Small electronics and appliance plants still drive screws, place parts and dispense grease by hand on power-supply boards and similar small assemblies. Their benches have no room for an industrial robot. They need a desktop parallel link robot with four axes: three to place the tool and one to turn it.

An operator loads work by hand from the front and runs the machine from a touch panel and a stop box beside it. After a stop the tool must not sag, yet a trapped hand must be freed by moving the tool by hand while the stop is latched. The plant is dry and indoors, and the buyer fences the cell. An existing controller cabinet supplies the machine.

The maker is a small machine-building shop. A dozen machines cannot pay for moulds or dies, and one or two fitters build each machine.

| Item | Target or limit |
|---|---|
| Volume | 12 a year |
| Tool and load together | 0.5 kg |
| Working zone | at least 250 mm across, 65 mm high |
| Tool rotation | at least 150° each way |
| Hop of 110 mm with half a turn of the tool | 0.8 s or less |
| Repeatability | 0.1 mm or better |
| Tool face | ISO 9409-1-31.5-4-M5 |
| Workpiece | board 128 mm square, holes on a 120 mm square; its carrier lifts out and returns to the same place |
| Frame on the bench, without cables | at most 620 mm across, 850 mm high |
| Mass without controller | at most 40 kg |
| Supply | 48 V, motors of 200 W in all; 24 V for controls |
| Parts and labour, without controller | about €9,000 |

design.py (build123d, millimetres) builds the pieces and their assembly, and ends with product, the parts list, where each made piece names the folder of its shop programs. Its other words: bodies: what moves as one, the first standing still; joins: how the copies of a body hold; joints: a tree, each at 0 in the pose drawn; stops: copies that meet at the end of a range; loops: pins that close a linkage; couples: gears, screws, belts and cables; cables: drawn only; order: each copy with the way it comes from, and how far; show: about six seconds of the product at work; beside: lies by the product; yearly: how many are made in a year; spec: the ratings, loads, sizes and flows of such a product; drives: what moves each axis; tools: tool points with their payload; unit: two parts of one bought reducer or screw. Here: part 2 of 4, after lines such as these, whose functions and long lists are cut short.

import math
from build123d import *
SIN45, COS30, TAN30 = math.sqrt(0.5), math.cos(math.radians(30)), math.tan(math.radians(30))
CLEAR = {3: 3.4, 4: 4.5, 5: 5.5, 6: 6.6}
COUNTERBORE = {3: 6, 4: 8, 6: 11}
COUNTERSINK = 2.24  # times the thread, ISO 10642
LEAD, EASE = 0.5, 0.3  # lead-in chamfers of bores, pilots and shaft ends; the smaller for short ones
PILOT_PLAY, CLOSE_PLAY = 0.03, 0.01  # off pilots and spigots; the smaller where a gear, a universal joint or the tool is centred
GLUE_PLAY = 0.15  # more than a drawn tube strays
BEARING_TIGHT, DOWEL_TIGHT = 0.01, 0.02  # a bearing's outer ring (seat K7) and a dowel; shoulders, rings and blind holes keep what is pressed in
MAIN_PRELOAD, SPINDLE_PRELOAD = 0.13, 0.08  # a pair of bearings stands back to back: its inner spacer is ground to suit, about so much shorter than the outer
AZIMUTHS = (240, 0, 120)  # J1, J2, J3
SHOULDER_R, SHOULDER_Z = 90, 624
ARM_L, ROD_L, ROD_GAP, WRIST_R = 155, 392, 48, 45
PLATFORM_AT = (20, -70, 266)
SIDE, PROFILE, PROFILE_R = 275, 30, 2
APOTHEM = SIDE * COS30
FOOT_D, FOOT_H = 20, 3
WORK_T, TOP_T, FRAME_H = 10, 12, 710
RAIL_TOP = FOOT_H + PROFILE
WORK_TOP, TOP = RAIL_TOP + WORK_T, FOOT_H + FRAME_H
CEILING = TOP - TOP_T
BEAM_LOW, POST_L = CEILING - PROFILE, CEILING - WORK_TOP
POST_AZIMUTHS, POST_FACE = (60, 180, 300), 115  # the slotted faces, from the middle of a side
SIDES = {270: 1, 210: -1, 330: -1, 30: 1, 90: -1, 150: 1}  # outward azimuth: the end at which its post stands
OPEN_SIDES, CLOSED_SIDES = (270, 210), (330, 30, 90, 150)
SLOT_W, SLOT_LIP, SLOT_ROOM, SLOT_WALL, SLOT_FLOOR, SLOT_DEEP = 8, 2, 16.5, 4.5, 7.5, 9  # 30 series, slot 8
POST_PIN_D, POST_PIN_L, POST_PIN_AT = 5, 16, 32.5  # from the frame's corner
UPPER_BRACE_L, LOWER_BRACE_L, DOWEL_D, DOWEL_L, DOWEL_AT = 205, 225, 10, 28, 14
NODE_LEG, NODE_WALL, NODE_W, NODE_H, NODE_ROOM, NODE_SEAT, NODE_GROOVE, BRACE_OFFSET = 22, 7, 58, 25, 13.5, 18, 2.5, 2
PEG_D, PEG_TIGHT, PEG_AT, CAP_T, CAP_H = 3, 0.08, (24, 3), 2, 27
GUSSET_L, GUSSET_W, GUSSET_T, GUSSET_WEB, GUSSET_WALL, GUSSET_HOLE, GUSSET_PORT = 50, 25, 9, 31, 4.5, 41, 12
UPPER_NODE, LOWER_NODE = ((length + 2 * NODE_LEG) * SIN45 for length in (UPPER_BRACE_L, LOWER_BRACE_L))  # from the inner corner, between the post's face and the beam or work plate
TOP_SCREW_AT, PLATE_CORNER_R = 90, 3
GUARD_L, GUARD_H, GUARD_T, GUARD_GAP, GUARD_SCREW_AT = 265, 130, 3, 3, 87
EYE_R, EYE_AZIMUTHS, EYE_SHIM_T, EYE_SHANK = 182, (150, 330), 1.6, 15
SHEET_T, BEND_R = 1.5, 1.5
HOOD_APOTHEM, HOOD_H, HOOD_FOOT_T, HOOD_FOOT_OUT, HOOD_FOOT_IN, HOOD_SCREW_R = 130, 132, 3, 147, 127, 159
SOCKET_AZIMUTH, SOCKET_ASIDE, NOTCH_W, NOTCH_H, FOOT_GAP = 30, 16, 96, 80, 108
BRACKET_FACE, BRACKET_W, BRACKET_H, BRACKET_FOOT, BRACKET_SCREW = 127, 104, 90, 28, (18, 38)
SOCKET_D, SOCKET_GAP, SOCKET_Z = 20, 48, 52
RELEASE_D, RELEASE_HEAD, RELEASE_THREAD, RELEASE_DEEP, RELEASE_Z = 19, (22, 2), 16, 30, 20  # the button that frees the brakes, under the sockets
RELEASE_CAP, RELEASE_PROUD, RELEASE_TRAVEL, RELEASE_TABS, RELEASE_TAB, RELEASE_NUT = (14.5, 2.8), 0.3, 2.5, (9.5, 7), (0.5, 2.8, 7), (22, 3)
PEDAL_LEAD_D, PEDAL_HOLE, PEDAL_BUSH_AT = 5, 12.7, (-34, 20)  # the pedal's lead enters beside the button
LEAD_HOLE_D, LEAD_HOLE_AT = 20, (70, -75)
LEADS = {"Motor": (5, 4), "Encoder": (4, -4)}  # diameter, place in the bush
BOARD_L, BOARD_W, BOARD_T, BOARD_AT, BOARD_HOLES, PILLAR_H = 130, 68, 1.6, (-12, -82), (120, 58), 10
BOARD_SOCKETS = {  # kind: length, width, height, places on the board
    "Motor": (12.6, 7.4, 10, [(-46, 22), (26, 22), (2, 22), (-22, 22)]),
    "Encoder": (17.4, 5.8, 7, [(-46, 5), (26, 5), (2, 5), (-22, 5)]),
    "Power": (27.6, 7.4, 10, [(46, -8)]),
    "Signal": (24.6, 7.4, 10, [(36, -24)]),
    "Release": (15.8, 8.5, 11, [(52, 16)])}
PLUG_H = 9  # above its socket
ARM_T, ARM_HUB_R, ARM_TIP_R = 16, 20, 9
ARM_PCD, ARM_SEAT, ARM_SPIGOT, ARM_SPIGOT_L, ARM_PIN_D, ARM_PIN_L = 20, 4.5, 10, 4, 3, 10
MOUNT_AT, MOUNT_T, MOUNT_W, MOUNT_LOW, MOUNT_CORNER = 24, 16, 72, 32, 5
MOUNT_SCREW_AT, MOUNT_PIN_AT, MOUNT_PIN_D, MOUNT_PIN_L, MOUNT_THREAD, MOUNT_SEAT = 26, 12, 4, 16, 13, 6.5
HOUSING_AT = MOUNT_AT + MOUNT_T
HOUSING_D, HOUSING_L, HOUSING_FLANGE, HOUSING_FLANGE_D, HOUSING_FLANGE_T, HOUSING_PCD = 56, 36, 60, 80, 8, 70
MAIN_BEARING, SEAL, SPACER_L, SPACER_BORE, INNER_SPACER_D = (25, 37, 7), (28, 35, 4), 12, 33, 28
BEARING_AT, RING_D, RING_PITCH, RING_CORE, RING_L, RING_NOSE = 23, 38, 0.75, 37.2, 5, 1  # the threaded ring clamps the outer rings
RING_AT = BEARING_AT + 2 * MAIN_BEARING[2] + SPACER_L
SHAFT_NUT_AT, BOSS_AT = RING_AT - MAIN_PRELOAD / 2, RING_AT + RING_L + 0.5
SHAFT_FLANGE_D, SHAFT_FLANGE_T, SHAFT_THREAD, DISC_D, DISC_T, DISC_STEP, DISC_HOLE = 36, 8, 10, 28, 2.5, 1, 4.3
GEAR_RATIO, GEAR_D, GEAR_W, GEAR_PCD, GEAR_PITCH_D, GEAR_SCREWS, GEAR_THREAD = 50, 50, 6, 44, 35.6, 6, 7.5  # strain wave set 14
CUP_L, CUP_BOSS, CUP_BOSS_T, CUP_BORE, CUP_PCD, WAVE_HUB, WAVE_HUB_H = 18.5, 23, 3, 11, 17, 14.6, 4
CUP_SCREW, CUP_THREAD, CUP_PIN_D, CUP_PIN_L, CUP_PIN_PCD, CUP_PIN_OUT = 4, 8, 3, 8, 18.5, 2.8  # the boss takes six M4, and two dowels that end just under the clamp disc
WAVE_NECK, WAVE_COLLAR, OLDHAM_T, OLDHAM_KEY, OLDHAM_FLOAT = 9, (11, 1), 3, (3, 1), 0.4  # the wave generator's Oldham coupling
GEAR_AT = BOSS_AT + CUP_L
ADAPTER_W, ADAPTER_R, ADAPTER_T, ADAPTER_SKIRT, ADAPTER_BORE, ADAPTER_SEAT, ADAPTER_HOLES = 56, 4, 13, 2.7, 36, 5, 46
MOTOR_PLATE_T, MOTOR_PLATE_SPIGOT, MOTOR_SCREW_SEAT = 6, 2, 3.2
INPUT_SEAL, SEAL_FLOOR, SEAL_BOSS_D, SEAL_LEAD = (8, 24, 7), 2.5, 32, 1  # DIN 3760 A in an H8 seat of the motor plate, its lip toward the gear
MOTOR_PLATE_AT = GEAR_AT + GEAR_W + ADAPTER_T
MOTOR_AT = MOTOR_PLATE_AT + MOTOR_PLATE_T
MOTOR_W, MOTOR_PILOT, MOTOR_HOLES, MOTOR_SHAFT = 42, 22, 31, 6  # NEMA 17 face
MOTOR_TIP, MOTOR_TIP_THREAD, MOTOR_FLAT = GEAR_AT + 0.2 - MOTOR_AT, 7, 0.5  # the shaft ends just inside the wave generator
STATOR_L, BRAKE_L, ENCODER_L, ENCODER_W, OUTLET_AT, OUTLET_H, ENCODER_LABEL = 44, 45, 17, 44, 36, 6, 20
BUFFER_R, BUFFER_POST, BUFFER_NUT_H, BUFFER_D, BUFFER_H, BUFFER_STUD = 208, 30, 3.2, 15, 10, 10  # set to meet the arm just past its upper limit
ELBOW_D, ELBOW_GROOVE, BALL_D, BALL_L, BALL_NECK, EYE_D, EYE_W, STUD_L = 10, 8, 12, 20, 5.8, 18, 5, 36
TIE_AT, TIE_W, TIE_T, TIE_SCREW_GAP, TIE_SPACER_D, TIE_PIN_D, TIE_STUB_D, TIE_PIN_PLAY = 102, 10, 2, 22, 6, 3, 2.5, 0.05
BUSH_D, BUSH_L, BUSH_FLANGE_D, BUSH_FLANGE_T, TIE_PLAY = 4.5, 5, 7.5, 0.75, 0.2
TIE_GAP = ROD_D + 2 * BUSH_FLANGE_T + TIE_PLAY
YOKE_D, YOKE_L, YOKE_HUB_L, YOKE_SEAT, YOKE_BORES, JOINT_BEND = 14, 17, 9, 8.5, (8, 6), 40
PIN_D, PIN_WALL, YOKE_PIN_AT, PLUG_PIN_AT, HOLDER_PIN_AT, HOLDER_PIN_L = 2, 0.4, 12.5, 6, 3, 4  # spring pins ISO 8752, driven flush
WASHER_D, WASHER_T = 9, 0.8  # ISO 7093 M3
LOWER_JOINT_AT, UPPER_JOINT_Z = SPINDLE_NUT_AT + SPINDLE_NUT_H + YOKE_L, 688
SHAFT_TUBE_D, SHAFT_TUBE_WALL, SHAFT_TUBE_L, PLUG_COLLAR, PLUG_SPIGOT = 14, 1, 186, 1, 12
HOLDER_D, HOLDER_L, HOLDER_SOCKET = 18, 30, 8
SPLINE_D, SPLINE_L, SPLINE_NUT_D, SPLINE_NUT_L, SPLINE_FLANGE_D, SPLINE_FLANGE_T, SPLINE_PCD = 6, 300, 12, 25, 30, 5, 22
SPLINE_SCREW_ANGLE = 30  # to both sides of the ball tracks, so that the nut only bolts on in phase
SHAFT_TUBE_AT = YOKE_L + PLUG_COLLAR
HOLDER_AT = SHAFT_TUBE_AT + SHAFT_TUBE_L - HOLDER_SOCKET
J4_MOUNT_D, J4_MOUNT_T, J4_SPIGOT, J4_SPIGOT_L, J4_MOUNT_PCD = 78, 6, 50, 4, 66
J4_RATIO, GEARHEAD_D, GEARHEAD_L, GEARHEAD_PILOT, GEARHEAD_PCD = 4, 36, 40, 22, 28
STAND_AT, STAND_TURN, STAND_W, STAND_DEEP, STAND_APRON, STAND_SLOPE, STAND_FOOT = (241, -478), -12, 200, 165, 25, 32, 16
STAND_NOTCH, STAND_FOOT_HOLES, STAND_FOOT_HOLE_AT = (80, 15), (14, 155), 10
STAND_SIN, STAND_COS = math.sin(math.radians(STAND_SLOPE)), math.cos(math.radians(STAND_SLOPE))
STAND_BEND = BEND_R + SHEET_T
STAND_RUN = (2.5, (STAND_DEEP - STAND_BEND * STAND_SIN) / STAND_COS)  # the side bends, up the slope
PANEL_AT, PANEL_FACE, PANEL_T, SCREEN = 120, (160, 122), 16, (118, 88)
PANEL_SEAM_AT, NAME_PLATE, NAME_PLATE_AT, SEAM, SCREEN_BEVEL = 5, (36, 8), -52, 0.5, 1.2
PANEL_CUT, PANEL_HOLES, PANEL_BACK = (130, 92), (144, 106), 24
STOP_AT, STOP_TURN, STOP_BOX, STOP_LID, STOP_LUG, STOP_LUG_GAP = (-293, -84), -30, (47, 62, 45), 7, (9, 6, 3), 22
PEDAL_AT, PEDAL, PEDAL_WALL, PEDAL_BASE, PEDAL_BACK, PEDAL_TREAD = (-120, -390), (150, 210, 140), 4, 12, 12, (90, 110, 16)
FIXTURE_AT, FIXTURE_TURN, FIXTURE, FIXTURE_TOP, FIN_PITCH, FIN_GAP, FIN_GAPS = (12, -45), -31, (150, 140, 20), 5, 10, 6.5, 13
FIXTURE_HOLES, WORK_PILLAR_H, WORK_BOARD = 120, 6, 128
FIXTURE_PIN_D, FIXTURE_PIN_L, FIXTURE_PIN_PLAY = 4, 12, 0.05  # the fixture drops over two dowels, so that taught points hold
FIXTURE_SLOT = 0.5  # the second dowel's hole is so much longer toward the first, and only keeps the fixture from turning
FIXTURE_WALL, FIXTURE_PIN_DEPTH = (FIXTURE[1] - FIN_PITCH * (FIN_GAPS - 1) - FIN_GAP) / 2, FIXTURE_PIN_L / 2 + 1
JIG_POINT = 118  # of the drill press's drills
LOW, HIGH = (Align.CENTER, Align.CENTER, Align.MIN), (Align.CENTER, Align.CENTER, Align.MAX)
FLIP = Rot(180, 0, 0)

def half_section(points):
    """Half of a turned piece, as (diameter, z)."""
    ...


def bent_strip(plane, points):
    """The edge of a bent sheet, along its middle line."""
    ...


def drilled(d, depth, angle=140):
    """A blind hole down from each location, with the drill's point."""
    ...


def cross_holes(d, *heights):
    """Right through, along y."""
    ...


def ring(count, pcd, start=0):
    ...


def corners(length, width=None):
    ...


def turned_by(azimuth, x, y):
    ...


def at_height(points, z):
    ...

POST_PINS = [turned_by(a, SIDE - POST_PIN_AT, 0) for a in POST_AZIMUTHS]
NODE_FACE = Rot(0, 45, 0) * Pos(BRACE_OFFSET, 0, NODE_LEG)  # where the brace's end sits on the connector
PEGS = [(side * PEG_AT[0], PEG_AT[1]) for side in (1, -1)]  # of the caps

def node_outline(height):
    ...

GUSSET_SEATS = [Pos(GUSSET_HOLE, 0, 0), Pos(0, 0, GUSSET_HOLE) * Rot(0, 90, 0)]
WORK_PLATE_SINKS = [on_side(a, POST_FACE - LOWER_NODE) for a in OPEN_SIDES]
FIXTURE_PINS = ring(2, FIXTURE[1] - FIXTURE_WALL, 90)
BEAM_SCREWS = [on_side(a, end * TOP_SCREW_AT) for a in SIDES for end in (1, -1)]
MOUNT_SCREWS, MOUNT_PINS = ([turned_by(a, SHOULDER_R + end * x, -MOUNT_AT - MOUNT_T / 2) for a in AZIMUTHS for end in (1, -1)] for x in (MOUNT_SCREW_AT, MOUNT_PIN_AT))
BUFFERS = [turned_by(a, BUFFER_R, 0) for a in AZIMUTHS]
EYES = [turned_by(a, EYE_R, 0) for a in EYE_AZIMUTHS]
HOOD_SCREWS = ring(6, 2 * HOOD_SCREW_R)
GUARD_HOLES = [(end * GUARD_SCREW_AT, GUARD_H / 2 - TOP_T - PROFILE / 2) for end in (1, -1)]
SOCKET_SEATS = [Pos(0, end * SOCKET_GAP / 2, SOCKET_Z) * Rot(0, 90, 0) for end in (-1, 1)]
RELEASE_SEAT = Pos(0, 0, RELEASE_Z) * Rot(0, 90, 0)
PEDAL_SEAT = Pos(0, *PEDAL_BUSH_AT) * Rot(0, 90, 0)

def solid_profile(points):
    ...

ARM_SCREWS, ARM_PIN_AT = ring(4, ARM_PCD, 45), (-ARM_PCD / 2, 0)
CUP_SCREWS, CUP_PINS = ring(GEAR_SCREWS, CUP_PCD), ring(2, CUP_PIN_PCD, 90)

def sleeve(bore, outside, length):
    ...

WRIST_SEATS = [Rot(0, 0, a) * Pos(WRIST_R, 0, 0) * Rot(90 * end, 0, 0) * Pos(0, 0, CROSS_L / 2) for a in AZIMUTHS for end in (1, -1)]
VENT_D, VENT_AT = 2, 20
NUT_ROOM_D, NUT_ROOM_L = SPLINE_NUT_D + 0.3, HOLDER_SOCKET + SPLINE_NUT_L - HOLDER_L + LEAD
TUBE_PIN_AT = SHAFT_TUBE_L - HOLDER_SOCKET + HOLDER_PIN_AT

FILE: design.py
ALONG_Y = Rot(-90, 0, 0)


def make_shaft_tube():
    with BuildPart() as tube:
        Cylinder(SHAFT_TUBE_D / 2, SHAFT_TUBE_L, align=LOW)
        Hole(SHAFT_TUBE_D / 2 - SHAFT_TUBE_WALL)
        with Locations((0, 0, SHAFT_TUBE_L)):
            drilled(NUT_ROOM_D, NUT_ROOM_L, JIG_POINT)  # for the end of the spline nut
        with Locations(Pos(0, 0, VENT_AT) * Rot(0, 90, 0)):
            Hole(VENT_D / 2)  # lets the telescope breathe
        cross_holes(PIN_D, PLUG_PIN_AT)
        with Locations(Pos(0, 0, TUBE_PIN_AT) * ALONG_Y):
            Cylinder(PIN_D / 2, SHAFT_TUBE_D, align=LOW, mode=Mode.SUBTRACT)
    return tube.part


SPLINE_SCREWS = ring(2, SPLINE_PCD, SPLINE_SCREW_ANGLE) + ring(2, SPLINE_PCD, -SPLINE_SCREW_ANGLE)


def holder_profiles():
    """Outside, the spline nut's seat, the tube's socket."""
    socket, under = SHAFT_TUBE_D + GLUE_PLAY, HOLDER_L - SPLINE_FLANGE_T
    return ([(HOLDER_D - 2 * LEAD, 0), (HOLDER_D, LEAD), (HOLDER_D, under), (SPLINE_FLANGE_D, under), (SPLINE_FLANGE_D, HOLDER_L)],
            [(SPLINE_NUT_D + 2 * LEAD, HOLDER_L), (SPLINE_NUT_D, HOLDER_L - LEAD)],
            [(SPLINE_NUT_D, HOLDER_SOCKET), (socket, HOLDER_SOCKET), (socket, LEAD), (socket + 2 * LEAD, 0)])


def make_spline_holder():
    with BuildPart() as holder:
        revolve(half_section(sum(holder_profiles(), [])), Axis.Z)
        with Locations(*SPLINE_SCREWS):
            Hole(3 / 2)
        with Locations(Pos(0, 0, HOLDER_PIN_AT) * ALONG_Y):
            Cylinder(PIN_D / 2, HOLDER_D, align=LOW, mode=Mode.SUBTRACT)
    return holder.part


def j4_mount_profiles():
    spigot = J4_SPIGOT - PILOT_PLAY
    return ([(spigot - 2 * LEAD, -J4_SPIGOT_L), (spigot, LEAD - J4_SPIGOT_L), (spigot, 0), (J4_MOUNT_D, 0), (J4_MOUNT_D, J4_MOUNT_T)],
            [(GEARHEAD_PILOT, J4_MOUNT_T), (GEARHEAD_PILOT, -J4_SPIGOT_L)])


def make_j4_mount():
    with BuildPart() as mount:
        revolve(half_section(sum(j4_mount_profiles(), [])), Axis.Z)
        chamfer(mount.faces().sort_by(Axis.Z)[-1].edges(), EASE)
        with Locations(*ring(4, J4_MOUNT_PCD, 45)):
            Hole(CLEAR[5] / 2)
        with Locations(*ring(4, GEARHEAD_PCD, 45)):
            Hole(CLEAR[3] / 2)
    return mount.part


# ---- Panel stand and work fixture
SLOPE = Pos(0, 0, STAND_APRON) * Rot(STAND_SLOPE, 0, 0)  # y runs up the slope, z stands out of it


def on_slope(run, depth):
    return (run * STAND_COS + depth * STAND_SIN, STAND_APRON + run * STAND_SIN - depth * STAND_COS)


def make_panel_stand():
    half, mid = STAND_W / 2, SHEET_T / 2
    (front, low), (back, high) = (on_slope(run, STAND_BEND) for run in STAND_RUN)
    knee = mid * math.tan(math.radians(45 - STAND_SLOPE / 2))
    with BuildPart() as stand:
        extrude(bent_strip(Plane.YZ, [(mid, 0), on_slope(knee, mid), on_slope(STAND_RUN[1], mid)]), amount=half - STAND_BEND, both=True)
        for side in (1, -1):
            x = side * (half - mid)
            bend = bent_strip(Plane.XZ, [(side * (half - 2 * STAND_BEND), -mid), (x, -mid), (x, -2 * STAND_BEND)])
            extrude(SLOPE * Pos(0, STAND_RUN[0], 0) * bend, amount=STAND_RUN[1] - STAND_RUN[0], dir=(0, STAND_COS, STAND_SIN))
            with BuildSketch(Plane.YZ.offset(x)):
                Polygon((front, STAND_BEND), (back, STAND_BEND), (back, high), (front, low), align=None)
            extrude(amount=mid, both=True)
            extrude(bent_strip(Plane.XZ.offset(-front), [(x, 2 * STAND_BEND), (x, mid), (side * (half + STAND_FOOT), mid)]), amount=back - front, dir=(0, 1, 0))
        with Locations((0, back, 0)):
            Box(2 * STAND_W, STAND_BEND * 2, high, align=(Align.CENTER, Align.MIN, Align.MIN), mode=Mode.SUBTRACT)
        with BuildSketch(Plane.XZ):
            SlotOverall(STAND_NOTCH[0], 2 * STAND_NOTCH[1])
        extrude(amount=-SHEET_T, mode=Mode.SUBTRACT)
        with Locations(*[(side * (half + STAND_FOOT_HOLE_AT), y) for side in (1, -1) for y in STAND_FOOT_HOLES]):
            Hole(CLEAR[4] / 2)
        with BuildSketch(Plane(SLOPE * Pos(0, PANEL_AT, 0))):
            RectangleRounded(*PANEL_CUT, 2)
            with Locations(*corners(*PANEL_HOLES)):
                Circle(CLEAR[3] / 2)
        extrude(amount=-SHEET_T, mode=Mode.SUBTRACT)
    return stand.part


def fixture_section():
    """A stock heat sink section, bought by the metre."""
    with BuildSketch(Plane.YZ) as section:
        Rectangle(FIXTURE[1], FIXTURE[2], align=(Align.CENTER, Align.MIN))
        with GridLocations(FIN_PITCH, 0, FIN_GAPS, 1):
            RectangleRounded(FIN_GAP, 2 * (FIXTURE[2] - FIXTURE_TOP), 1, mode=Mode.SUBTRACT)
    return section.sketch


FIXTURE_SOCKET = FIXTURE_PIN_D + FIXTURE_PIN_PLAY


def fixture_slot():
    with BuildSketch() as slot:
        with Locations(FIXTURE_PINS[1]):
            SlotCenterToCenter(FIXTURE_SLOT, FIXTURE_SOCKET, rotation=90)
    return slot.sketch


def make_work_fixture():
    with BuildPart() as fixture:
        extrude(fixture_section(), amount=FIXTURE[0] / 2, both=True)
        with Locations(*corners(FIXTURE_HOLES)):
            Hole(3 / 2)
        with Locations(*[Pos(end * FIXTURE_HOLES / 2, -FIXTURE[1] / 2, FIXTURE[2] / 2) * Rot(90, 0, 0) for end in (1, -1)]):
            Cylinder(4 / 2, FIXTURE_WALL, align=HIGH, mode=Mode.SUBTRACT)
        with Locations(Pos(FIXTURE_PINS[0]) * FLIP):
            drilled(FIXTURE_SOCKET, FIXTURE_PIN_DEPTH)
        extrude(fixture_slot(), amount=FIXTURE_PIN_DEPTH, mode=Mode.SUBTRACT)
    return fixture.part


# ---- Standard parts
def hexagon_socket(across, top, depth):
    with Locations((0, 0, top)):
        add(Solid.extrude(Face(Wire.make_polygon(ring(6, across / COS30))), (0, 0, -depth)), mode=Mode.SUBTRACT)


def shank(d, length):
    return [(0, -length), (0.8 * d, -length), (d, 0.1 * d - length)]


def make_cap_screw(d, length):
    head, key = {3: (5.5, 2.5), 4: (7, 3), 5: (8.5, 4), 6: (10, 5)}[d]
    with BuildPart() as screw:
        revolve(half_section([*shank(d, length), (d, 0), (head, 0), (head, 0.9 * d), (0.9 * head, d), (0, d)]), Axis.Z)
        hexagon_socket(key, d, 0.55 * d)
    return screw.part


def make_button_screw(d, length):
    head, key = {3: (5.7, 2), 4: (7.6, 2.5), 6: (10.5, 4)}[d]
    with BuildPart() as screw:
        revolve(half_section([*shank(d, length), (d, 0), (head, 0), (head, 0.08 * d), (0.9 * head, 0.22 * d), (0.5 * head, 0.55 * d), (0, 0.55 * d)]), Axis.Z)
        hexagon_socket(key, 0.55 * d, 0.33 * d)
    return screw.part


def make_countersunk_screw(d, length):
    with BuildPart() as screw:
        revolve(half_section([*shank(d, length), (d, (1 - COUNTERSINK) * d / 2), (COUNTERSINK * d, 0), (0, 0)]), Axis.Z)
        hexagon_socket(2 * d / 3, 0, 0.44 * d)
    return screw.part


def make_set_screw(d, length):
    with BuildPart() as screw:
        revolve(half_section([*shank(d, length), (d, 0), (0, 0)]), Axis.Z)
        hexagon_socket(d / 2, 0, 0.39 * d)
    return screw.part


def make_nut(d, across, height):
    with BuildPart() as nut:
        with BuildSketch():
            RegularPolygon(across / 2, 6, major_radius=False)
            Circle(d / 2, mode=Mode.SUBTRACT)
        extrude(amount=height)
    return nut.part


def make_dowel(d, length):
    with BuildPart() as pin:
        Cylinder(d / 2, length, align=LOW)
        chamfer(pin.edges().filter_by(GeomType.CIRCLE), 0.1 * d)
    return pin.part


def make_hardened_dowel(d, length):
    """The end with the lead is z = 0."""
    with BuildPart() as pin:
        revolve(half_section(solid_profile([(d - EASE, 0), (d, LEAD), (d, length)])), Axis.Z)
        fillet(pin.edges().group_by(Axis.Z)[-1], 0.08 * d)
    return pin.part


def make_pillar(d, across, length, stud):
    with BuildPart() as pillar:
        with BuildSketch():
            RegularPolygon(across / 2, 6, major_radius=False)
        extrude(amount=length)
        Cylinder(d / 2, stud, align=HIGH)
        with Locations((0, 0, length)):
            Cylinder(d / 2, pillar_thread(d, length), align=HIGH, mode=Mode.SUBTRACT)
    return pillar.part


def pillar_thread(d, length):
    return min(2 * d, 0.75 * length)


def race_d(bearing):
    return bearing[0] + 0.32 * (bearing[1] - bearing[0])


def make_inner_ring(bearing):
    return sleeve(bearing[0], race_d(bearing), bearing[2])


def make_outer_ring(bearing):
    bore, outside, width = bearing
    shield, land = race_d(bearing) + 0.1, bore + 0.7 * (outside - bore)
    with BuildPart() as outer:
        revolve(half_section([(shield, 0.3), (land, 0.3), (land, 0), (outside, 0), (outside, width), (land, width), (land, width - 0.3), (shield, width - 0.3)]), Axis.Z)
    return outer.part


NUT_TOP, NUT_LOW = -0.5, -6.5


def make_slot_nut(thread):
    """The profile's face is z = 0; the slot runs along x."""
    half = [(SLOT_W / 2 - 0.15, NUT_TOP), (SLOT_W / 2 - 0.15, -SLOT_LIP), (7, -SLOT_LIP), (7, -SLOT_WALL), (5, NUT_LOW)]
    with BuildPart() as nut:
        with BuildSketch(Plane.YZ):
            Polygon(*half, *[(-y, z) for y, z in reversed(half)], align=None)
        extrude(amount=7.5, both=True)
        Hole(thread / 2)
        with BuildSketch(Plane.XZ):  # the spring clip that bears on the slot's floor
            Polygon((4, NUT_LOW), (4, NUT_LOW - 0.4), (7.5, NUT_LOW - 0.4), (11, -SLOT_DEEP), (13, -SLOT_DEEP), (13, 0.4 - SLOT_DEEP), (11.2, 0.4 - SLOT_DEEP), (7.5, NUT_LOW), align=None)
        extrude(amount=2.5, both=True)
    return nut.part


def make_cross_dowel():
    with BuildPart() as dowel:
        Cylinder(DOWEL_D / 2 - 0.05, DOWEL_L, rotation=(90, 0, 0))
        Hole(6 / 2)
        with Locations(Rot(90, 0, 0), Rot(-90, 0, 0)):
            hexagon_socket(4, DOWEL_L / 2, 3)
    return dowel.part


def make_connector_cap():
    """Its pegs have three barbs each, drawn as they lie squeezed in their holes."""
    barbs = [(PEG_D + d, 2 * k + z) for k in range(3) for d, z in ((PEG_TIGHT, 0), (PEG_TIGHT, 1.2), (-0.5, 2))]
    with BuildPart() as cap:
        with BuildSketch(Plane.XZ) as outline:
            Polygon(*node_outline(CAP_H), align=None)
            fillet(outline.vertices().group_by(Axis.Y)[-1], 5)
        extrude(amount=CAP_T, dir=(0, -1, 0))
        with Locations(*[Pos(x, 0, z) * Rot(-90, 0, 0) for x, z in PEGS]):
            add(Solid.revolve(half_section(solid_profile(barbs)).face(), 360, Axis.Z))
    return cap.part


def make_foot():
    with BuildPart() as foot:
        Cone(0.42 * FOOT_D, FOOT_D / 2, FOOT_H, align=HIGH)
    return foot.part


def make_lifting_eye():
    with BuildPart() as eye:
        revolve(half_section([*shank(8, EYE_SHANK), (8, 0), (16, 0), (16, 3), (11, 5), (0, 5)]), Axis.Z)
        with Locations((0, 0, 17)):
            Torus(13.15, 3.15, rotation=(90, 0, 0))
    return eye.part


def make_lead_bush():
    """A slit rubber plug that grips both leads of a motor, drawn as it lies squeezed; with it out, their plugs pass through the hole."""
    with BuildPart() as bush:
        revolve(half_section(solid_profile([(23, 2), (24, 0), (LEAD_HOLE_D, 0), (LEAD_HOLE_D, -TOP_T), (LEAD_HOLE_D + 1.2, -TOP_T), (LEAD_HOLE_D - 2, -TOP_T - 2)])), Axis.Z)
        for d, aside in LEADS.values():
            with Locations((aside, 0)):
                Hole(d / 2)
            with Locations((3 * aside, 0)):
                Box(4 * abs(aside), 0.2, 3 * TOP_T, mode=Mode.SUBTRACT)
    return bush.part


def make_pedal_bush():
    """It clamps the pedal's lead in the socket bracket, so that no pull reaches the button's tabs."""
    with BuildPart() as bush:
        revolve(half_section(solid_profile([(15, 2), (16, 0), (PEDAL_HOLE, 0), (PEDAL_HOLE, -SHEET_T), (PEDAL_HOLE + 0.8, -SHEET_T), (PEDAL_HOLE - 2, -SHEET_T - 6)])), Axis.Z)
        Hole(PEDAL_LEAD_D / 2)
    return bush.part


def make_buffer_plate():
    with BuildPart() as plate:
        revolve(half_section([*shank(4, BUFFER_STUD), (4, 0), (BUFFER_D, 0), (BUFFER_D, 1.5), (0, 1.5)]), Axis.Z)
    return plate.part


def make_buffer_rubber():
    with BuildPart() as rubber:
        revolve(half_section(solid_profile([(BUFFER_D, 1.5), (BUFFER_D, BUFFER_H - LEAD), (BUFFER_D - 2 * LEAD, BUFFER_H)])), Axis.Z)
    return rubber.part


def make_shaft_seal(lip, outside, width):
    """Its open side, toward the grease, is +z."""
    with BuildPart() as seal:
        revolve(half_section([(outside, 0), (outside, width), (outside - 2, width), (outside - 2, 1), (lip + 2.5, 1), (lip + 2, width - 0.8), (lip, width - 1.6), (lip + 1, 0)]), Axis.Z)
    return seal.part


def make_tie_bush():
    """The flange's underside is z = 0."""
    bore, outside, tip = TIE_PIN_D + TIE_PIN_PLAY, BUSH_D + DOWEL_TIGHT, BUSH_FLANGE_T - BUSH_L
    with BuildPart() as bush:
        revolve(half_section([(bore, tip), (outside - EASE, tip), (outside, tip + EASE), (outside, 0), (BUSH_FLANGE_D, 0), (BUSH_FLANGE_D, BUSH_FLANGE_T), (bore, BUSH_FLANGE_T)]), Axis.Z)
    return bush.part


def make_spring_pin(length):
    """Drawn as it lies squeezed in its hole."""
    outside, bore = PIN_D + DOWEL_TIGHT, PIN_D - 2 * PIN_WALL
    with BuildPart() as pin:
        revolve(half_section([(bore, 0), (outside - PIN_WALL, 0), (outside, PIN_WALL), (outside, length - PIN_WALL), (outside - PIN_WALL, length), (bore, length)]), Axis.Z)
        Box(PIN_D, 0.2, length, align=(Align.MIN, Align.CENTER, Align.MIN), mode=Mode.SUBTRACT)
    return pin.part


# ---- Bought units: strain wave set and motors
def make_circular_spline():
    with BuildPart() as spline:
        Cylinder(GEAR_D / 2, GEAR_W, align=LOW)
        chamfer(spline.edges().filter_by(GeomType.CIRCLE), LEAD)
        Hole(GEAR_PITCH_D / 2)
        with Locations(*ring(GEAR_SCREWS, GEAR_PCD)):
            Hole(1.75)
    return spline.part


def make_flexspline():
    d = GEAR_PITCH_D - 0.3
    with BuildPart() as cup:
        revolve(half_section([(CUP_BORE, -CUP_L), (CUP_BOSS, -CUP_L), (CUP_BOSS, 0.2 - CUP_L), (d - 3.4, 0.2 - CUP_L), (d - 0.4, 1.7 - CUP_L), (d - 0.4, -0.4), (d, 0), (d, GEAR_W), (d - 1.3, GEAR_W),
                              (d - 1.3, 1.9 - CUP_L), (d - 3.8, 0.7 - CUP_L), (CUP_BOSS, 0.7 - CUP_L), (CUP_BOSS, CUP_BOSS_T - CUP_L), (CUP_BORE, CUP_BOSS_T - CUP_L)]), Axis.Z)
        with Locations(*CUP_SCREWS):
            Hole(CLEAR[CUP_SCREW] / 2)
        with Locations(*CUP_PINS):
            Hole(CUP_PIN_D / 2)  # H7
    return cup.part


WAVE_SCREWS = [Pos(0, 0, GEAR_W + WAVE_HUB_H / 2) * Rot(0, 0, a) * Rot(0, 90, 0) for a in (0, -90)]
OLDHAM_AT = GEAR_W - OLDHAM_T


def make_wave_generator():
    """The cam with its bearing. It floats on the hub and centres itself in the gear."""
    neck, collar, room, back = WAVE_NECK + OLDHAM_FLOAT, WAVE_COLLAR[0] + OLDHAM_FLOAT, WAVE_HUB + 4 * OLDHAM_FLOAT, GEAR_W - 0.3
    with BuildPart() as cam:
        revolve(half_section(solid_profile([(33.8, 0), (33.8, back), (31, back), (31, GEAR_W - 1.5), (27, GEAR_W - 1.5), (27, back), (room, back), (room, OLDHAM_AT)])), Axis.Z)
        with Locations((0, 0, OLDHAM_AT)):
            Box(WAVE_HUB, *OLDHAM_KEY, align=LOW)
        with Locations(FLIP):
            CounterBoreHole(neck / 2, collar / 2, WAVE_COLLAR[1])
    return cam.part


def make_oldham_disc():
    """One slot takes the cam's keys, the other, square to it, the hub's."""
    with BuildPart() as disc:
        Cylinder(WAVE_HUB / 2, OLDHAM_T, align=LOW)
        Hole((WAVE_NECK + OLDHAM_FLOAT) / 2)
        with Locations(Location(), Pos(0, 0, OLDHAM_T) * FLIP * Rot(0, 0, 90)):
            Box(2 * WAVE_HUB, *OLDHAM_KEY, align=LOW, mode=Mode.SUBTRACT)
    return disc.part


def make_wave_hub():
    with BuildPart() as hub:
        revolve(half_section(solid_profile([(WAVE_COLLAR[0], 0), WAVE_COLLAR, (WAVE_NECK, WAVE_COLLAR[1]), (WAVE_NECK, GEAR_W), (WAVE_HUB, GEAR_W), (WAVE_HUB, GEAR_W + WAVE_HUB_H)])), Axis.Z)
        with Locations(Pos(0, 0, GEAR_W) * Rot(0, 0, 90)):
            Box(WAVE_HUB - 2 * OLDHAM_FLOAT, *OLDHAM_KEY, align=HIGH)
        Hole(MOTOR_SHAFT / 2)
        with Locations(*WAVE_SCREWS):
            Cylinder(3 / 2, WAVE_HUB, align=LOW, mode=Mode.SUBTRACT)
    return hub.part


def motor_outline():
    with BuildSketch() as outline:
        Rectangle(MOTOR_W, MOTOR_W)
        chamfer(outline.vertices(), 4)
    return outline.sketch


def make_motor_stator():
    with BuildPart() as stator:
        extrude(motor_outline(), amount=STATOR_L)
        Cylinder((MOTOR_PILOT - CLOSE_PLAY) / 2, 2, align=HIGH)
        with Locations((0, MOTOR_W / 2, OUTLET_AT)):
            Box(14, 2 * OUTLET_H, 12)
        Hole(4.04)
        with Locations((0, 0, 8)):
            Cylinder(10.3, STATOR_L - 14, align=LOW, mode=Mode.SUBTRACT)
        with Locations(*[Pos(p) * FLIP for p in corners(MOTOR_HOLES)]):
            Cylinder(3 / 2, 7, align=HIGH, mode=Mode.SUBTRACT)
    return stator.part


def make_motor_brake():
    with BuildPart() as brake:
        extrude(motor_outline(), amount=BRAKE_L)
        Hole(4.04)
        with Locations((0, 0, 10)):
            Cylinder(16, 3.4, mode=Mode.SUBTRACT)
    return brake.part


CAP_SCREWS, CAP_SCREW_SEAT = ring(2, ENCODER_W - 9), ENCODER_L - 4


def make_motor_encoder():
    with BuildPart() as cap:
        with BuildSketch():
            RectangleRounded(ENCODER_W, ENCODER_W, 7)
        extrude(amount=ENCODER_L)
        chamfer(cap.edges().group_by(Axis.Z)[-1], 1.5)
        Cylinder(14, ENCODER_L - 3, align=LOW, mode=Mode.SUBTRACT)
        with Locations((0, 0, ENCODER_L)):
            Box(ENCODER_LABEL, ENCODER_LABEL, SEAM, align=HIGH, mode=Mode.SUBTRACT)  # the sunk field of its label
        with Locations((0, ENCODER_W / 2, ENCODER_L / 2)):
            Cylinder(4.5, OUTLET_H, rotation=(90, 0, 0))
        with BuildSketch(Plane.XY.offset(CAP_SCREW_SEAT)):
            with Locations(*ring(2, ENCODER_W)):
                SlotCenterToCenter(9, 5)
        extrude(amount=ENCODER_L, mode=Mode.SUBTRACT)
        with Locations(*at_height(CAP_SCREWS, CAP_SCREW_SEAT)):  # the heads of the cap's two screws
            Cylinder(2, 1.6, align=LOW)
        with Locations(*[Pos(x, y, CAP_SCREW_SEAT + 1.6) * Rot(0, 0, a) for x, y in CAP_SCREWS for a in (0, 90)]):
            Box(2.2, 0.5, 1, align=HIGH, mode=Mode.SUBTRACT)
    return cap.part


def rotor_profile(brake):
    """Shaft, magnets, the brake's disc and the code disc, from the motor's face."""
    disc = lambda d, start, end: [(8, start), (d, start), (d, end), (8, end)]
    end = STATOR_L + brake * BRAKE_L
    return disc(20, 8.2, STATOR_L - 6.2) + (disc(30, STATOR_L + 8.5, STATOR_L + 11.5) if brake else []) + [(8, end + 6), (24, end + 6), (24, end + 7), (0, end + 7)]


def make_motor_rotor():
    wave = GEAR_AT - MOTOR_AT
    shoulder, land = wave + GEAR_W + WAVE_HUB_H, INPUT_SEAL[0]
    lead_in = [(land - 0.8, shoulder), (land, shoulder + SEAL_LEAD)]  # for the seal's lip
    with BuildPart() as rotor:
        revolve(half_section([*shank(MOTOR_SHAFT, -MOTOR_TIP), (MOTOR_SHAFT, shoulder), *lead_in, *rotor_profile(True)]), Axis.Z)
        with Locations(*[Pos(0, 0, wave) * seat * Pos(0, 0, MOTOR_SHAFT / 2 - MOTOR_FLAT) for seat in WAVE_SCREWS]):
            Box(WAVE_HUB_H - 0.6, MOTOR_SHAFT, 1, align=LOW, mode=Mode.SUBTRACT)
        with Locations((0, 0, MOTOR_TIP)):
            Cylinder(3 / 2, MOTOR_TIP_THREAD, align=LOW, mode=Mode.SUBTRACT)
    return rotor.part


def make_j4_rotor():
    with BuildPart() as rotor:
        revolve(half_section([(0, 20 - GEARHEAD_L), (8, 20 - GEARHEAD_L), *rotor_profile(False)]), Axis.Z)
    return rotor.part


def make_gearhead_case():
    with BuildPart() as case:
        Cylinder(GEARHEAD_D / 2, GEARHEAD_L, align=LOW)
        extrude(Pos(0, 0, GEARHEAD_L) * motor_outline(), amount=-8)
        Cylinder((GEARHEAD_PILOT - PILOT_PLAY) / 2, 2, align=HIGH)
        Hole(4.04)
        with Locations((0, 0, 12)):
            Cylinder(14, 18, align=LOW, mode=Mode.SUBTRACT)
        with Locations((0, 0, GEARHEAD_L)):
            Cylinder(MOTOR_PILOT / 2, 2, align=HIGH, mode=Mode.SUBTRACT)
        with Locations(*[Pos(p) * FLIP for p in ring(4, GEARHEAD_PCD, 45)]):
            Cylinder(3 / 2, 8, align=HIGH, mode=Mode.SUBTRACT)
    return case.part


def make_gearhead_output():
    tip = UPPER_JOINT_Z + YOKE_SEAT - TOP - J4_MOUNT_T
    with BuildPart() as carrier:
        revolve(half_section([*shank(YOKE_BORES[0], -tip), (YOKE_BORES[0], 12.1), (27, 12.1), (27, 29.9), (9, 29.9), (9, 19), (0, 19)]), Axis.Z)
        cross_holes(PIN_D, tip + YOKE_PIN_AT - YOKE_SEAT)
    return carrier.part


# ---- Bought units: rod ends, universal joints, ball spline
def make_rod_end_eye():
    """The bore runs along y, the M5 stud along z."""
    with BuildPart() as eye:
        Cylinder(EYE_D / 2, EYE_W, rotation=(90, 0, 0))
        chamfer(eye.edges().filter_by(GeomType.CIRCLE), 0.7)
        with Locations(Pos(0, 0, EYE_D / 2 - 2)):
            Cylinder(2.4, 6, align=LOW)
        with Locations(Pos(0, 0, EYE_D / 2 + 3)):
            Cylinder(5 / 2, STUD_L - EYE_D / 2 - 3, align=LOW)
        Sphere(BALL_D / 2 + 0.03, mode=Mode.SUBTRACT)
    return eye.part


def make_rod_end_ball():
    half = [(7, BALL_L / 2), (7, BALL_L / 2 - 1), (BALL_NECK, BALL_L / 2 - 2)]
    with BuildPart() as ball:
        revolve(half_section(solid_profile([(d, -z) for d, z in half] + half[::-1])), Axis.Z)
        Sphere(BALL_D / 2)
        Hole(2.02)
    return ball.part


def make_yoke(bore):
    """The joint's centre is the origin; the ears lie on y, the hub on +z."""
    with BuildPart() as yoke:
        with BuildSketch(Plane.XZ):
            Circle(2.8)
            Rectangle(5.6, YOKE_L, align=(Align.CENTER, Align.MIN))
        extrude(amount=YOKE_D / 2, both=True)
        Box(YOKE_D, 8, 2 * YOKE_L, mode=Mode.SUBTRACT)
        with Locations((0, 0, YOKE_L)):
            Cylinder(YOKE_D / 2, YOKE_HUB_L, align=HIGH)
        Cylinder(YOKE_D / 2, 2 * YOKE_L, mode=Mode.INTERSECT)
        with Locations((0, 0, YOKE_L)):
            Cylinder(bore / 2, YOKE_HUB_L, align=HIGH, mode=Mode.SUBTRACT)
        Cylinder(1.52, YOKE_D, rotation=(90, 0, 0), mode=Mode.SUBTRACT)
        cross_holes(PIN_D, YOKE_PIN_AT)
    return yoke.part


def make_joint_cross():
    with BuildPart() as cross:
        Box(7.9, 7.9, 5.6)
        Cylinder(1.5, YOKE_D - 0.6, rotation=(90, 0, 0))
        Cylinder(1.5, YOKE_D - 0.6, rotation=(0, 90, 0))
    return cross.part


def make_spline_shaft():
    with BuildPart() as shaft:
        with BuildSketch():
            Circle(SPLINE_D / 2)
            with Locations(*ring(2, SPLINE_D + 0.6)):
                Circle(1, mode=Mode.SUBTRACT)  # ball tracks
        extrude(amount=SPLINE_L)
        Cylinder(3 / 2, 8, align=LOW, mode=Mode.SUBTRACT)
        cross_holes(PIN_D, SPLINE_L + YOKE_SEAT - YOKE_PIN_AT)
    return shaft.part


def make_spline_nut():
    with BuildPart() as nut:
        Cylinder(SPLINE_FLANGE_D / 2, SPLINE_FLANGE_T, align=LOW)
        Cylinder((SPLINE_NUT_D - PILOT_PLAY) / 2, SPLINE_NUT_L, align=HIGH)
        with BuildSketch():
            Circle(SPLINE_D / 2 + 0.03)
            with Locations(*ring(2, SPLINE_D + 0.6)):
                Circle(0.97, mode=Mode.SUBTRACT)  # the rows of balls
        extrude(amount=SPLINE_NUT_L, both=True, mode=Mode.SUBTRACT)
        with Locations(*at_height(SPLINE_SCREWS, SPLINE_FLANGE_T)):
            CounterBoreHole(CLEAR[3] / 2, COUNTERBORE[3] / 2, 3)
    return nut.part


# ---- Bought units: connectors, panel, stop box, and the workpiece
def socket_room(kind):
    length, width = BOARD_SOCKETS[kind][:2]
    with BuildSketch() as room:
        Rectangle(length - 1.6, width - 1.6)
        chamfer(room.vertices().group_by(Axis.Y)[0], 1.2)  # the key
    return room.sketch


def make_board_socket(kind):
    length, width, height, _ = BOARD_SOCKETS[kind]
    with BuildPart() as socket:
        Box(length, width, height, align=LOW)
        extrude(Pos(0, 0, 2) * socket_room(kind), amount=height, mode=Mode.SUBTRACT)
    return socket.part


def make_board_plug(kind):
    length, width, height, _ = BOARD_SOCKETS[kind]
    with BuildPart() as plug:
        Box(length, width, PLUG_H, align=LOW)
        extrude(socket_room(kind), amount=2.5 - height)
    return plug.part


def make_trunk_socket():
    with BuildPart() as socket:
        revolve(half_section([(0, -14), (SOCKET_D, -14), (SOCKET_D, 0), (28, 0), (28, 3), (23, 3), (23, 16), (18, 16), (18, 5), (0, 5)]), Axis.Z)
        with Locations((9, 0, 5)):
            Box(2, 2, 11, align=LOW)  # the key
    return socket.part

RELEASE_CAP_AT = RELEASE_HEAD[1] + RELEASE_PROUD - RELEASE_CAP[1]


def make_release_switch():
    """The underside of its head is z = 0; each of its two poles has two solder tabs."""
    (head, high), block = RELEASE_HEAD, RELEASE_D - 2
    with BuildPart() as switch:
        revolve(half_section(solid_profile([(block, -RELEASE_DEEP), (block, -RELEASE_THREAD), (RELEASE_D, -RELEASE_THREAD), (RELEASE_D, 0), (head, 0), (head, high - LEAD), (head - 2 * LEAD, high)])), Axis.Z)
        with Locations((0, 0, RELEASE_CAP_AT - RELEASE_TRAVEL)):
            Cylinder(RELEASE_CAP[0] / 2 + 0.1, RELEASE_THREAD, align=LOW, mode=Mode.SUBTRACT)
        with Locations(*at_height(corners(*RELEASE_TABS), -RELEASE_DEEP)):
            Box(*RELEASE_TAB, align=HIGH)
    return switch.part


def make_release_button():
    with BuildPart() as button:
        Cylinder(RELEASE_CAP[0] / 2, RELEASE_CAP[1], align=LOW)
        fillet(button.edges().group_by(Axis.Z)[-1], 0.25)
    return button.part


TRUNK_PLUG_L = 55


def make_trunk_plug():
    with BuildPart() as plug:
        revolve(half_section([(23, 6), (27, 6), (27, 26), (22, 28), (22, 44), (16, TRUNK_PLUG_L), (0, TRUNK_PLUG_L), (0, 7), (15.5, 7), (15.5, 16), (23, 16)]), Axis.Z)
    return plug.part


LARGE_PLUG, SMALL_PLUG, D_SUB_25, D_SUB_9, D_SUB_L, D_SUB_T = 27, 18, 54, 32, 45, 16


def make_controller_plug(d):
    with BuildPart() as plug:
        revolve(half_section([(0, 0), (0.6 * d, 0), (0.8 * d, 0.4 * d), (0.8 * d, d), (d, 1.1 * d), (d, 1.8 * d), (0.8 * d, 1.8 * d), (0.8 * d, 1.4 * d), (0, 1.4 * d)]), Axis.Z)
    return plug.part


def make_d_sub_plug(width):
    """A die-cast hood with its cable collar, D shell and two thumb screws; it lies flat across x."""
    screws, half = width - 7, width / 2
    with BuildPart() as plug:
        with BuildSketch(Plane.YZ) as hood:
            Polygon((-9, 6), (9, 6), (half, 26), (half, D_SUB_L), (-half, D_SUB_L), (-half, 26), align=None)
            fillet(hood.vertices(), 2)
        extrude(amount=D_SUB_T / 2, both=True)
        Cylinder(D_SUB_T / 2 - 1, 6, align=LOW)
        with BuildSketch(Plane.XY.offset(D_SUB_L)) as shell:
            Trapezoid(screws - 8, 8, 80, rotation=90)
            fillet(shell.vertices(), 2.5)
            offset(amount=-0.5, mode=Mode.SUBTRACT)
        extrude(amount=6)
        with Locations(*at_height(ring(2, screws, 90), 12)):
            Cylinder(3, 8, align=LOW)
            Cylinder(1.4, D_SUB_L - 8, align=LOW)
    return plug.part


def make_earth_tag():
    with BuildPart() as tag:
        with BuildSketch():
            Circle(4)
            Rectangle(15, 4, align=(Align.MIN, Align.CENTER))
            Circle(2.15, mode=Mode.SUBTRACT)
        extrude(amount=0.8)
        with Locations((12, 0, 0)):
            Box(6, 4, 4, align=LOW)
    return tag.part


def seam(plane, length, width, radius):
    """The groove where two halves of a case meet."""
    with BuildSketch(plane) as groove:
        Rectangle(length + 2, width + 2)
        RectangleRounded(length - 2 * SEAM, width - 2 * SEAM, radius - SEAM, mode=Mode.SUBTRACT)
    return groove.sketch


def make_panel_case():
    with BuildPart() as case:
        with BuildSketch():
            RectangleRounded(*PANEL_FACE, 4)
        extrude(amount=PANEL_T)
        fillet(case.edges().group_by(Axis.Z)[-1], 2)
        with Locations((0, 2, PANEL_T)):
            Box(*SCREEN, 3, align=HIGH, mode=Mode.SUBTRACT)
        chamfer(case.faces().sort_by(Axis.Z)[-1].inner_wires()[0].edges(), SCREEN_BEVEL)
        with Locations((0, NAME_PLATE_AT, PANEL_T)):
            Box(*NAME_PLATE, SEAM, align=HIGH, mode=Mode.SUBTRACT)
        extrude(seam(Plane.XY.offset(PANEL_SEAM_AT), *PANEL_FACE, 4), amount=SEAM, mode=Mode.SUBTRACT)
        with Locations((PANEL_FACE[0] / 2, -0.38 * PANEL_FACE[1], PANEL_T / 2)):
            Cylinder(4, 8, rotation=(0, 90, 0))
        with BuildSketch():
            RectangleRounded(PANEL_CUT[0] - 1, PANEL_CUT[1] - 1, 3)
        extrude(amount=-PANEL_BACK)
        with Locations(*[Pos(p) * FLIP for p in corners(*PANEL_HOLES)]):
            Cylinder(3 / 2, 8, align=HIGH, mode=Mode.SUBTRACT)
    return case.part


def make_panel_screen():
    with BuildPart() as screen:
        Box(*SCREEN, 1.5, align=LOW)
    return screen.part


STOP_GLAND_Z, STOP_GLAND_L, GLAND_SEAL_D, GLAND_SEAL_L, STOP_LEAD_D = 24, 22, 13, 5, 5
STOP_GLAND = Pos(0, -STOP_BOX[1] / 2, STOP_GLAND_Z) * Rot(90, 0, 0)


def make_stop_box():
    with BuildPart() as box:
        with BuildSketch():
            RectangleRounded(*STOP_BOX[:2], 3)
        extrude(amount=STOP_BOX[2])
        fillet(box.edges().group_by(Axis.Z)[-1], 1.5)
        with Locations((0, 0, STOP_BOX[2])):
            Cylinder(8, 25, align=HIGH, mode=Mode.SUBTRACT)
        with BuildSketch(Plane.XZ.offset(STOP_BOX[1] / 2)):  # the cable gland
            with Locations((0, STOP_GLAND_Z)):
                RegularPolygon(15, 6)
        extrude(amount=6)
        with Locations(STOP_GLAND):
            Cylinder(11, STOP_GLAND_L, align=LOW)
        fillet(box.edges().group_by(Axis.Y)[0], 4)
        with Locations(*[STOP_GLAND * Rot(0, 0, a) * Pos(11, 0, 8) for a in range(0, 360, 30)]):
            Box(2, 2, 9, align=LOW)  # the ribs of the gland's nut
        with Locations(STOP_GLAND * Pos(0, 0, STOP_GLAND_L)):
            Cylinder(GLAND_SEAL_D / 2, GLAND_SEAL_L, align=HIGH, mode=Mode.SUBTRACT)
        with Locations(*[(x, -STOP_BOX[1] / 2) for x, _ in ring(2, STOP_LUG_GAP)]):
            Box(*STOP_LUG, align=(Align.CENTER, Align.MAX, Align.MIN))
        extrude(seam(Plane(origin=(0, STOP_BOX[1] / 2 - STOP_LID, STOP_BOX[2] / 2), x_dir=(1, 0, 0), z_dir=(0, 1, 0)), STOP_BOX[0], STOP_BOX[2], 1.5), amount=SEAM, mode=Mode.SUBTRACT)
    return box.part


def make_stop_collar():
    with BuildPart() as collar:
        revolve(half_section([(16, 0), (42, 0), (42, 2), (34, 5), (16, 5)]), Axis.Z)
    return collar.part


def make_stop_button():
    with BuildPart() as button:
        revolve(half_section([(0, -25), (16, -25), (16, 5), (22, 5), (22, 7), (29, 7), (29, 18), (25, 20), (0, 21)]), Axis.Z)
    return button.part


def make_release_pedal():
    """A foot switch under a guard that is open to the front. It stands on the floor, and is drawn at the bench's level."""
    width, length, height = PEDAL
    with BuildPart() as pedal_case:
        Box(*PEDAL, align=LOW)
        fillet(pedal_case.edges().filter_by(Axis.Z), 3)
        with Locations((0, -PEDAL_BACK, PEDAL_BASE)):
            Box(width - 2 * PEDAL_WALL, length, height - PEDAL_BASE - PEDAL_WALL, align=LOW, mode=Mode.SUBTRACT)
        with Locations((0, length / 2 - PEDAL_BACK, PEDAL_BASE)):
            Box(*PEDAL_TREAD, align=(Align.CENTER, Align.MAX, Align.MIN))
    return pedal_case.part


def make_work_board():
    with BuildPart() as board:
        Box(WORK_BOARD, WORK_BOARD, BOARD_T, align=LOW)
        with Locations(*corners(FIXTURE_HOLES)):
            Hole(1.6)
    return board.part


def make_work_can(d, height):
    with BuildPart() as can:
        Cylinder(d / 2, height, align=LOW)
        fillet(can.edges().group_by(Axis.Z)[-1], 1)
    return can.part


def make_work_block(length, width, height):
    with BuildPart() as block:
        Box(length, width, height, align=LOW)
        chamfer(block.edges().group_by(Axis.Z)[-1], 0.8)
    return block.part


# ---- Where everything stands
def up(z):
    return Pos(0, 0, z)


def at(frames, *offsets):
    """Each offset in each frame; a pair or triple of numbers is a point."""
    return [frame * (o if isinstance(o, Location) else Pos(o)) for frame in frames for o in offsets]


def way(place, x=0, y=0, z=1):
    return (place * Pos(x, y, z)).position - place.position


def arm_angle(azimuth, platform):
    """Inverse kinematics: degrees below level."""
    r, t = turned_by(-azimuth, *platform[:2])
    out, down = r + WRIST_R - SHOULDER_R, SHOULDER_Z - platform[2]
    reach = (out**2 + down**2 + t**2 + ARM_L**2 - ROD_L**2) / (2 * ARM_L * math.hypot(out, down))
    return math.degrees(math.atan2(down, out) - math.acos(reach))


def frame_at(origin, x_dir, z_dir):
    return Plane(origin, x_dir, z_dir).location


WORLD = [Location()]
side_frame = {a: Rot(0, 0, a) * Pos(APOTHEM - PROFILE / 2, 0, 0) * Rot(0, 0, 90 * hand) for a, hand in SIDES.items()}  # x runs toward the post
all_sides, closed_sides = list(side_frame.values()), [side_frame[a] for a in CLOSED_SIDES]
on_post = lambda z: Pos(POST_FACE, 0, z) * Rot(0, -90, 0)
upper_nodes = at(all_sides, Pos(POST_FACE - UPPER_NODE, 0, BEAM_LOW) * FLIP, on_post(BEAM_LOW - UPPER_NODE))
lower_nodes = at(closed_sides, Pos(POST_FACE - LOWER_NODE, 0, WORK_TOP), on_post(WORK_TOP + LOWER_NODE) * Rot(0, 0, 180))
nodes = upper_nodes + lower_nodes
upper_gussets = at(all_sides, Pos(POST_FACE, 0, BEAM_LOW) * Rot(0, 180, 0))
lower_gussets = at(all_sides, Pos(POST_FACE, 0, WORK_TOP) * Rot(0, 0, 180))
post_seats = at(lower_gussets, GUSSET_SEATS[1]) + lower_nodes[1::2] + upper_nodes[1::2] + at(upper_gussets, GUSSET_SEATS[1])
beam_faces = lambda sides: [Rot(0, 0, a) * Pos(APOTHEM, 0, CEILING - PROFILE / 2) * Rot(0, 90, 0) * Rot(0, 0, 90) for a in sides]
guard_seats = at(beam_faces(CLOSED_SIDES), *ring(2, 2 * GUARD_SCREW_AT))

ANGLES = [arm_angle(a, PLATFORM_AT) for a in AZIMUTHS]
drives = [Rot(0, 0, a) * Pos(SHOULDER_R, 0, SHOULDER_Z) * Rot(90, 0, 0) for a in AZIMUTHS]  # z runs toward the motor
arms = [drive * Rot(0, 0, -angle) for drive, angle in zip(drives, ANGLES)]
buffers = [Pos(x, y, CEILING) * FLIP for x, y in BUFFERS]
platform = Pos(PLATFORM_AT)
elbows = at(arms, *[Pos(ARM_L, 0, 0) * turn * up(ROD_GAP / 2) for turn in (Location(), FLIP)])
wrists = at([platform], *[seat * up(BALL_L / 2) for seat in WRIST_SEATS])
rods = [frame_at(e.position, way(drives[k // 2]).cross(w.position - e.position), w.position - e.position) for k, (e, w) in enumerate(zip(elbows, wrists))]
rod_ends = at(rods, Location(), up(ROD_L) * FLIP)
balls = [place for pair in zip(elbows, wrists) for place in pair]
ties = [frame_at((rods[2 * k] * up(z)).position - way(drives[k]) * ROD_GAP / 2, way(drives[k]), way(rods[2 * k], 1, 0, 0)) for k in range(3) for z in (TIE_AT, ROD_L - TIE_AT)]
tie_sides = at(ties, up(TIE_GAP / 2), FLIP * up(TIE_GAP / 2))

upper_centre, lower_centre = Vector(0, 0, UPPER_JOINT_Z), Vector(PLATFORM_AT) + Vector(0, 0, LOWER_JOINT_AT)
SHAFT_SPAN, shaft_way = (upper_centre - lower_centre).length, (upper_centre - lower_centre).normalized()
outer_pin = Vector(0, 0, 1).cross(shaft_way).normalized()
inner_pin, lean_way = shaft_way.cross(outer_pin), outer_pin.cross(Vector(0, 0, 1))
shaft = frame_at(lower_centre, outer_pin, shaft_way)
spindle = frame_at(PLATFORM_AT, lean_way, (0, 0, 1))
wide_yokes = [frame_at(upper_centre, lean_way, (0, 0, 1)), shaft, spindle * up(LOWER_JOINT_AT) * FLIP]
narrow_yoke = shaft * up(SHAFT_SPAN) * FLIP  # both middle yokes lie in one plane
SPLINE_AT = SHAFT_SPAN - YOKE_SEAT - SPLINE_L
TELESCOPE = (SHAFT_TUBE_AT + PLUG_SPIGOT + WASHER_T + 3 - SPLINE_AT, HOLDER_AT + HOLDER_L - SPLINE_NUT_L - SPLINE_AT)
gearhead = up(TOP + J4_MOUNT_T)
j4_motor = gearhead * up(GEARHEAD_L) * Rot(0, 0, 180)

bracket = Rot(0, 0, SOCKET_AZIMUTH) * Pos(BRACKET_FACE, SOCKET_ASIDE, TOP)
sockets, release = at([bracket], *SOCKET_SEATS), bracket * RELEASE_SEAT
pedal_bush, pedal = bracket * PEDAL_SEAT, Pos(PEDAL_AT)
board = Pos(*BOARD_AT, TOP + PILLAR_H)
stand = Pos(STAND_AT) * Rot(0, 0, STAND_TURN)
panel = stand * SLOPE * Pos(0, PANEL_AT, 0)
stop_box = Pos(STOP_AT) * Rot(0, 0, STOP_TURN)
fixture = Pos(*FIXTURE_AT, WORK_TOP) * Rot(0, 0, FIXTURE_TURN)
work = fixture * up(FIXTURE[2] + WORK_PILLAR_H + BOARD_T)
lying = lambda x, y, d, azimuth: Pos(x, y, d / 2) * Rot(0, 0, azimuth) * Rot(0, 90, 0)

AT = {
    "Base rail": [Rot(0, 0, a) * Pos(APOTHEM - PROFILE / 2, 0, RAIL_TOP - PROFILE / 2) * Rot(90, 0, 0) for a in SIDES],
    "Rail nut": at(all_sides, (POST_FACE - GUSSET_HOLE, 0, RAIL_TOP), (POST_FACE - LOWER_NODE, 0, RAIL_TOP)),
    "Foot": at(all_sides, up(FOOT_H)),
    "Work plate": [up(RAIL_TOP)],
    "Work plate screw": at(WORLD, *at_height(WORK_PLATE_SINKS, WORK_TOP)),
    "Post": [Rot(0, 0, a) * Pos(SIDE, 0, WORK_TOP) for a in POST_AZIMUTHS],
    "Post dowel": at(WORLD, *[(x, y, z - POST_PIN_L / 2) for x, y in POST_PINS for z in (WORK_TOP, CEILING)]),
    "Post nut": post_seats,
    "Gusset": lower_gussets + upper_gussets,
    "Gusset base screw": at(lower_gussets, GUSSET_SEATS[0] * up(GUSSET_T)),
    "Gusset screw": at(at(lower_gussets, GUSSET_SEATS[1]) + at(upper_gussets, *GUSSET_SEATS), up(GUSSET_T)),
    "Top beam": [Rot(0, 0, a) * Pos(APOTHEM - PROFILE / 2, 0, CEILING - PROFILE / 2) * Rot(90, 0, 0) for a in SIDES],
    "Beam nut": at(all_sides, (TOP_SCREW_AT, 0, CEILING), (-TOP_SCREW_AT, 0, CEILING), *[Pos(POST_FACE - x, 0, BEAM_LOW) * FLIP for x in (GUSSET_HOLE, UPPER_NODE)]),
    "Guard nut": at(beam_faces(SIDES), *ring(2, 2 * GUARD_SCREW_AT)),
    "Top plate": [up(CEILING)],
    "Top plate screw": at(WORLD, *at_height(BEAM_SCREWS, TOP)),
    "Upper brace": at(all_sides, Pos(POST_FACE - UPPER_NODE / 2, 0, BEAM_LOW - UPPER_NODE / 2) * Rot(0, 135, 0) * Pos(-BRACE_OFFSET, 0, 0)),
    "Lower brace": at(closed_sides, Pos(POST_FACE - LOWER_NODE / 2, 0, WORK_TOP + LOWER_NODE / 2) * Rot(0, 45, 0) * Pos(BRACE_OFFSET, 0, 0)),
    "Brace connector": nodes,
    "Cross dowel": at(nodes, NODE_FACE * up(DOWEL_AT)),
    "Brace screw": at(nodes, NODE_FACE * up(-NODE_WALL) * FLIP),
    "Connector cap": at(nodes, *[Rot(0, 0, a) * Pos(0, -PROFILE / 2, 0) for a in (0, 180)]),
    "Connector screw": at(upper_nodes + lower_nodes[1::2], up(NODE_SEAT)),
    "Connector base screw": at(lower_nodes[::2], up(NODE_SEAT)),
    "Guard plate": at(beam_faces(CLOSED_SIDES), (0, -GUARD_HOLES[0][1], GUARD_GAP)),
    "Guard spacer": guard_seats,
    "Guard screw": at(guard_seats, up(GUARD_GAP + GUARD_T)),
    "Eye shim": at(WORLD, *at_height(EYES, TOP)),
    "Lifting eye": at(WORLD, *at_height(EYES, TOP + EYE_SHIM_T)),
    "Hood foot": [up(TOP)],
    "Hood front": [up(TOP + HOOD_FOOT_T) * Rot(0, 0, 180)],
    "Hood back": [up(TOP + HOOD_FOOT_T)],
    "Hood roof": [up(TOP + HOOD_H - SHEET_T)],
    "Hood screw": at(WORLD, *at_height(HOOD_SCREWS, TOP + HOOD_FOOT_T)),
    "Drive bracket": at(drives, up(MOUNT_AT)),
    "Bracket dowel": at(WORLD, *at_height(MOUNT_PINS, CEILING - MOUNT_PIN_L / 2)),
    "Bracket screw": at(WORLD, *at_height(MOUNT_SCREWS, TOP - MOUNT_SEAT)),
    "Gear housing": at(drives, up(HOUSING_AT)),
    "Housing screw": at(drives, *at_height(ring(4, HOUSING_PCD, 45), HOUSING_AT + HOUSING_FLANGE_T)),
    "Shaft seal": at(drives, up(BEARING_AT - SEAL[2])),
    "Main bearing outer ring": at(drives, up(BEARING_AT), up(RING_AT - MAIN_BEARING[2])),
    "Main bearing inner ring": at(arms, up(BEARING_AT + MAIN_PRELOAD / 2), up(SHAFT_NUT_AT - MAIN_BEARING[2])),
    "Bearing spacer": at(drives, up(BEARING_AT + MAIN_BEARING[2])),
    "Inner spacer": at(arms, up(BEARING_AT + MAIN_PRELOAD / 2 + MAIN_BEARING[2])),
    "Retaining ring": at(drives, up(RING_AT)),
    "Output shaft": at(arms, up(ARM_T / 2)),
    "Shaft nut": at(arms, up(SHAFT_NUT_AT)),
    "Clamp disc": at(arms, up(BOSS_AT + CUP_BOSS_T + DISC_T) * FLIP),
    "Flexspline": at(arms, up(GEAR_AT)),
    "Flexspline screw": at(arms, *at_height(CUP_SCREWS, BOSS_AT + CUP_BOSS_T + DISC_T)),
    "Flexspline dowel": at(arms, *at_height(CUP_PINS, BOSS_AT + CUP_PIN_OUT - CUP_PIN_L)),
    "Circular spline": at(drives, up(GEAR_AT)),
    "Wave generator": at(drives, up(GEAR_AT)),
    "Oldham disc": at(drives, up(GEAR_AT + OLDHAM_AT)),
    "Wave generator hub": at(drives, up(GEAR_AT)),
    "Wave generator screw": at(drives, *[up(GEAR_AT) * seat * up(MOTOR_SHAFT / 2 - MOTOR_FLAT + 4) for seat in WAVE_SCREWS]),
    "Rotor end washer": at(drives, up(GEAR_AT - WASHER_T)),
    "Rotor end screw": at(drives, up(GEAR_AT - WASHER_T) * FLIP),
    "Gear adapter": at(drives, up(GEAR_AT + GEAR_W)),
    "Adapter screw": at(drives, *at_height(ring(GEAR_SCREWS, GEAR_PCD), MOTOR_PLATE_AT - ADAPTER_SEAT)),
    "Motor plate": at(drives, up(MOTOR_PLATE_AT)),
    "Input seal": at(drives, up(MOTOR_PLATE_AT + SEAL_FLOOR) * FLIP),
    "Motor plate screw": at(drives, *at_height(corners(ADAPTER_HOLES), MOTOR_AT)),
    "Motor screw": at(drives, *[Pos(x, y, MOTOR_PLATE_AT + MOTOR_SCREW_SEAT) * FLIP for x, y in corners(MOTOR_HOLES)]),
    "Motor stator": at(drives, up(MOTOR_AT)),
    "Motor rotor": at(drives, up(MOTOR_AT)),
    "Motor brake": at(drives, up(MOTOR_AT + STATOR_L)),
    "Motor encoder": at(drives, up(MOTOR_AT + STATOR_L + BRAKE_L)),
    "Upper arm": arms,
    "Arm dowel": at(arms, (*ARM_PIN_AT, (ARM_T - ARM_PIN_L) / 2)),
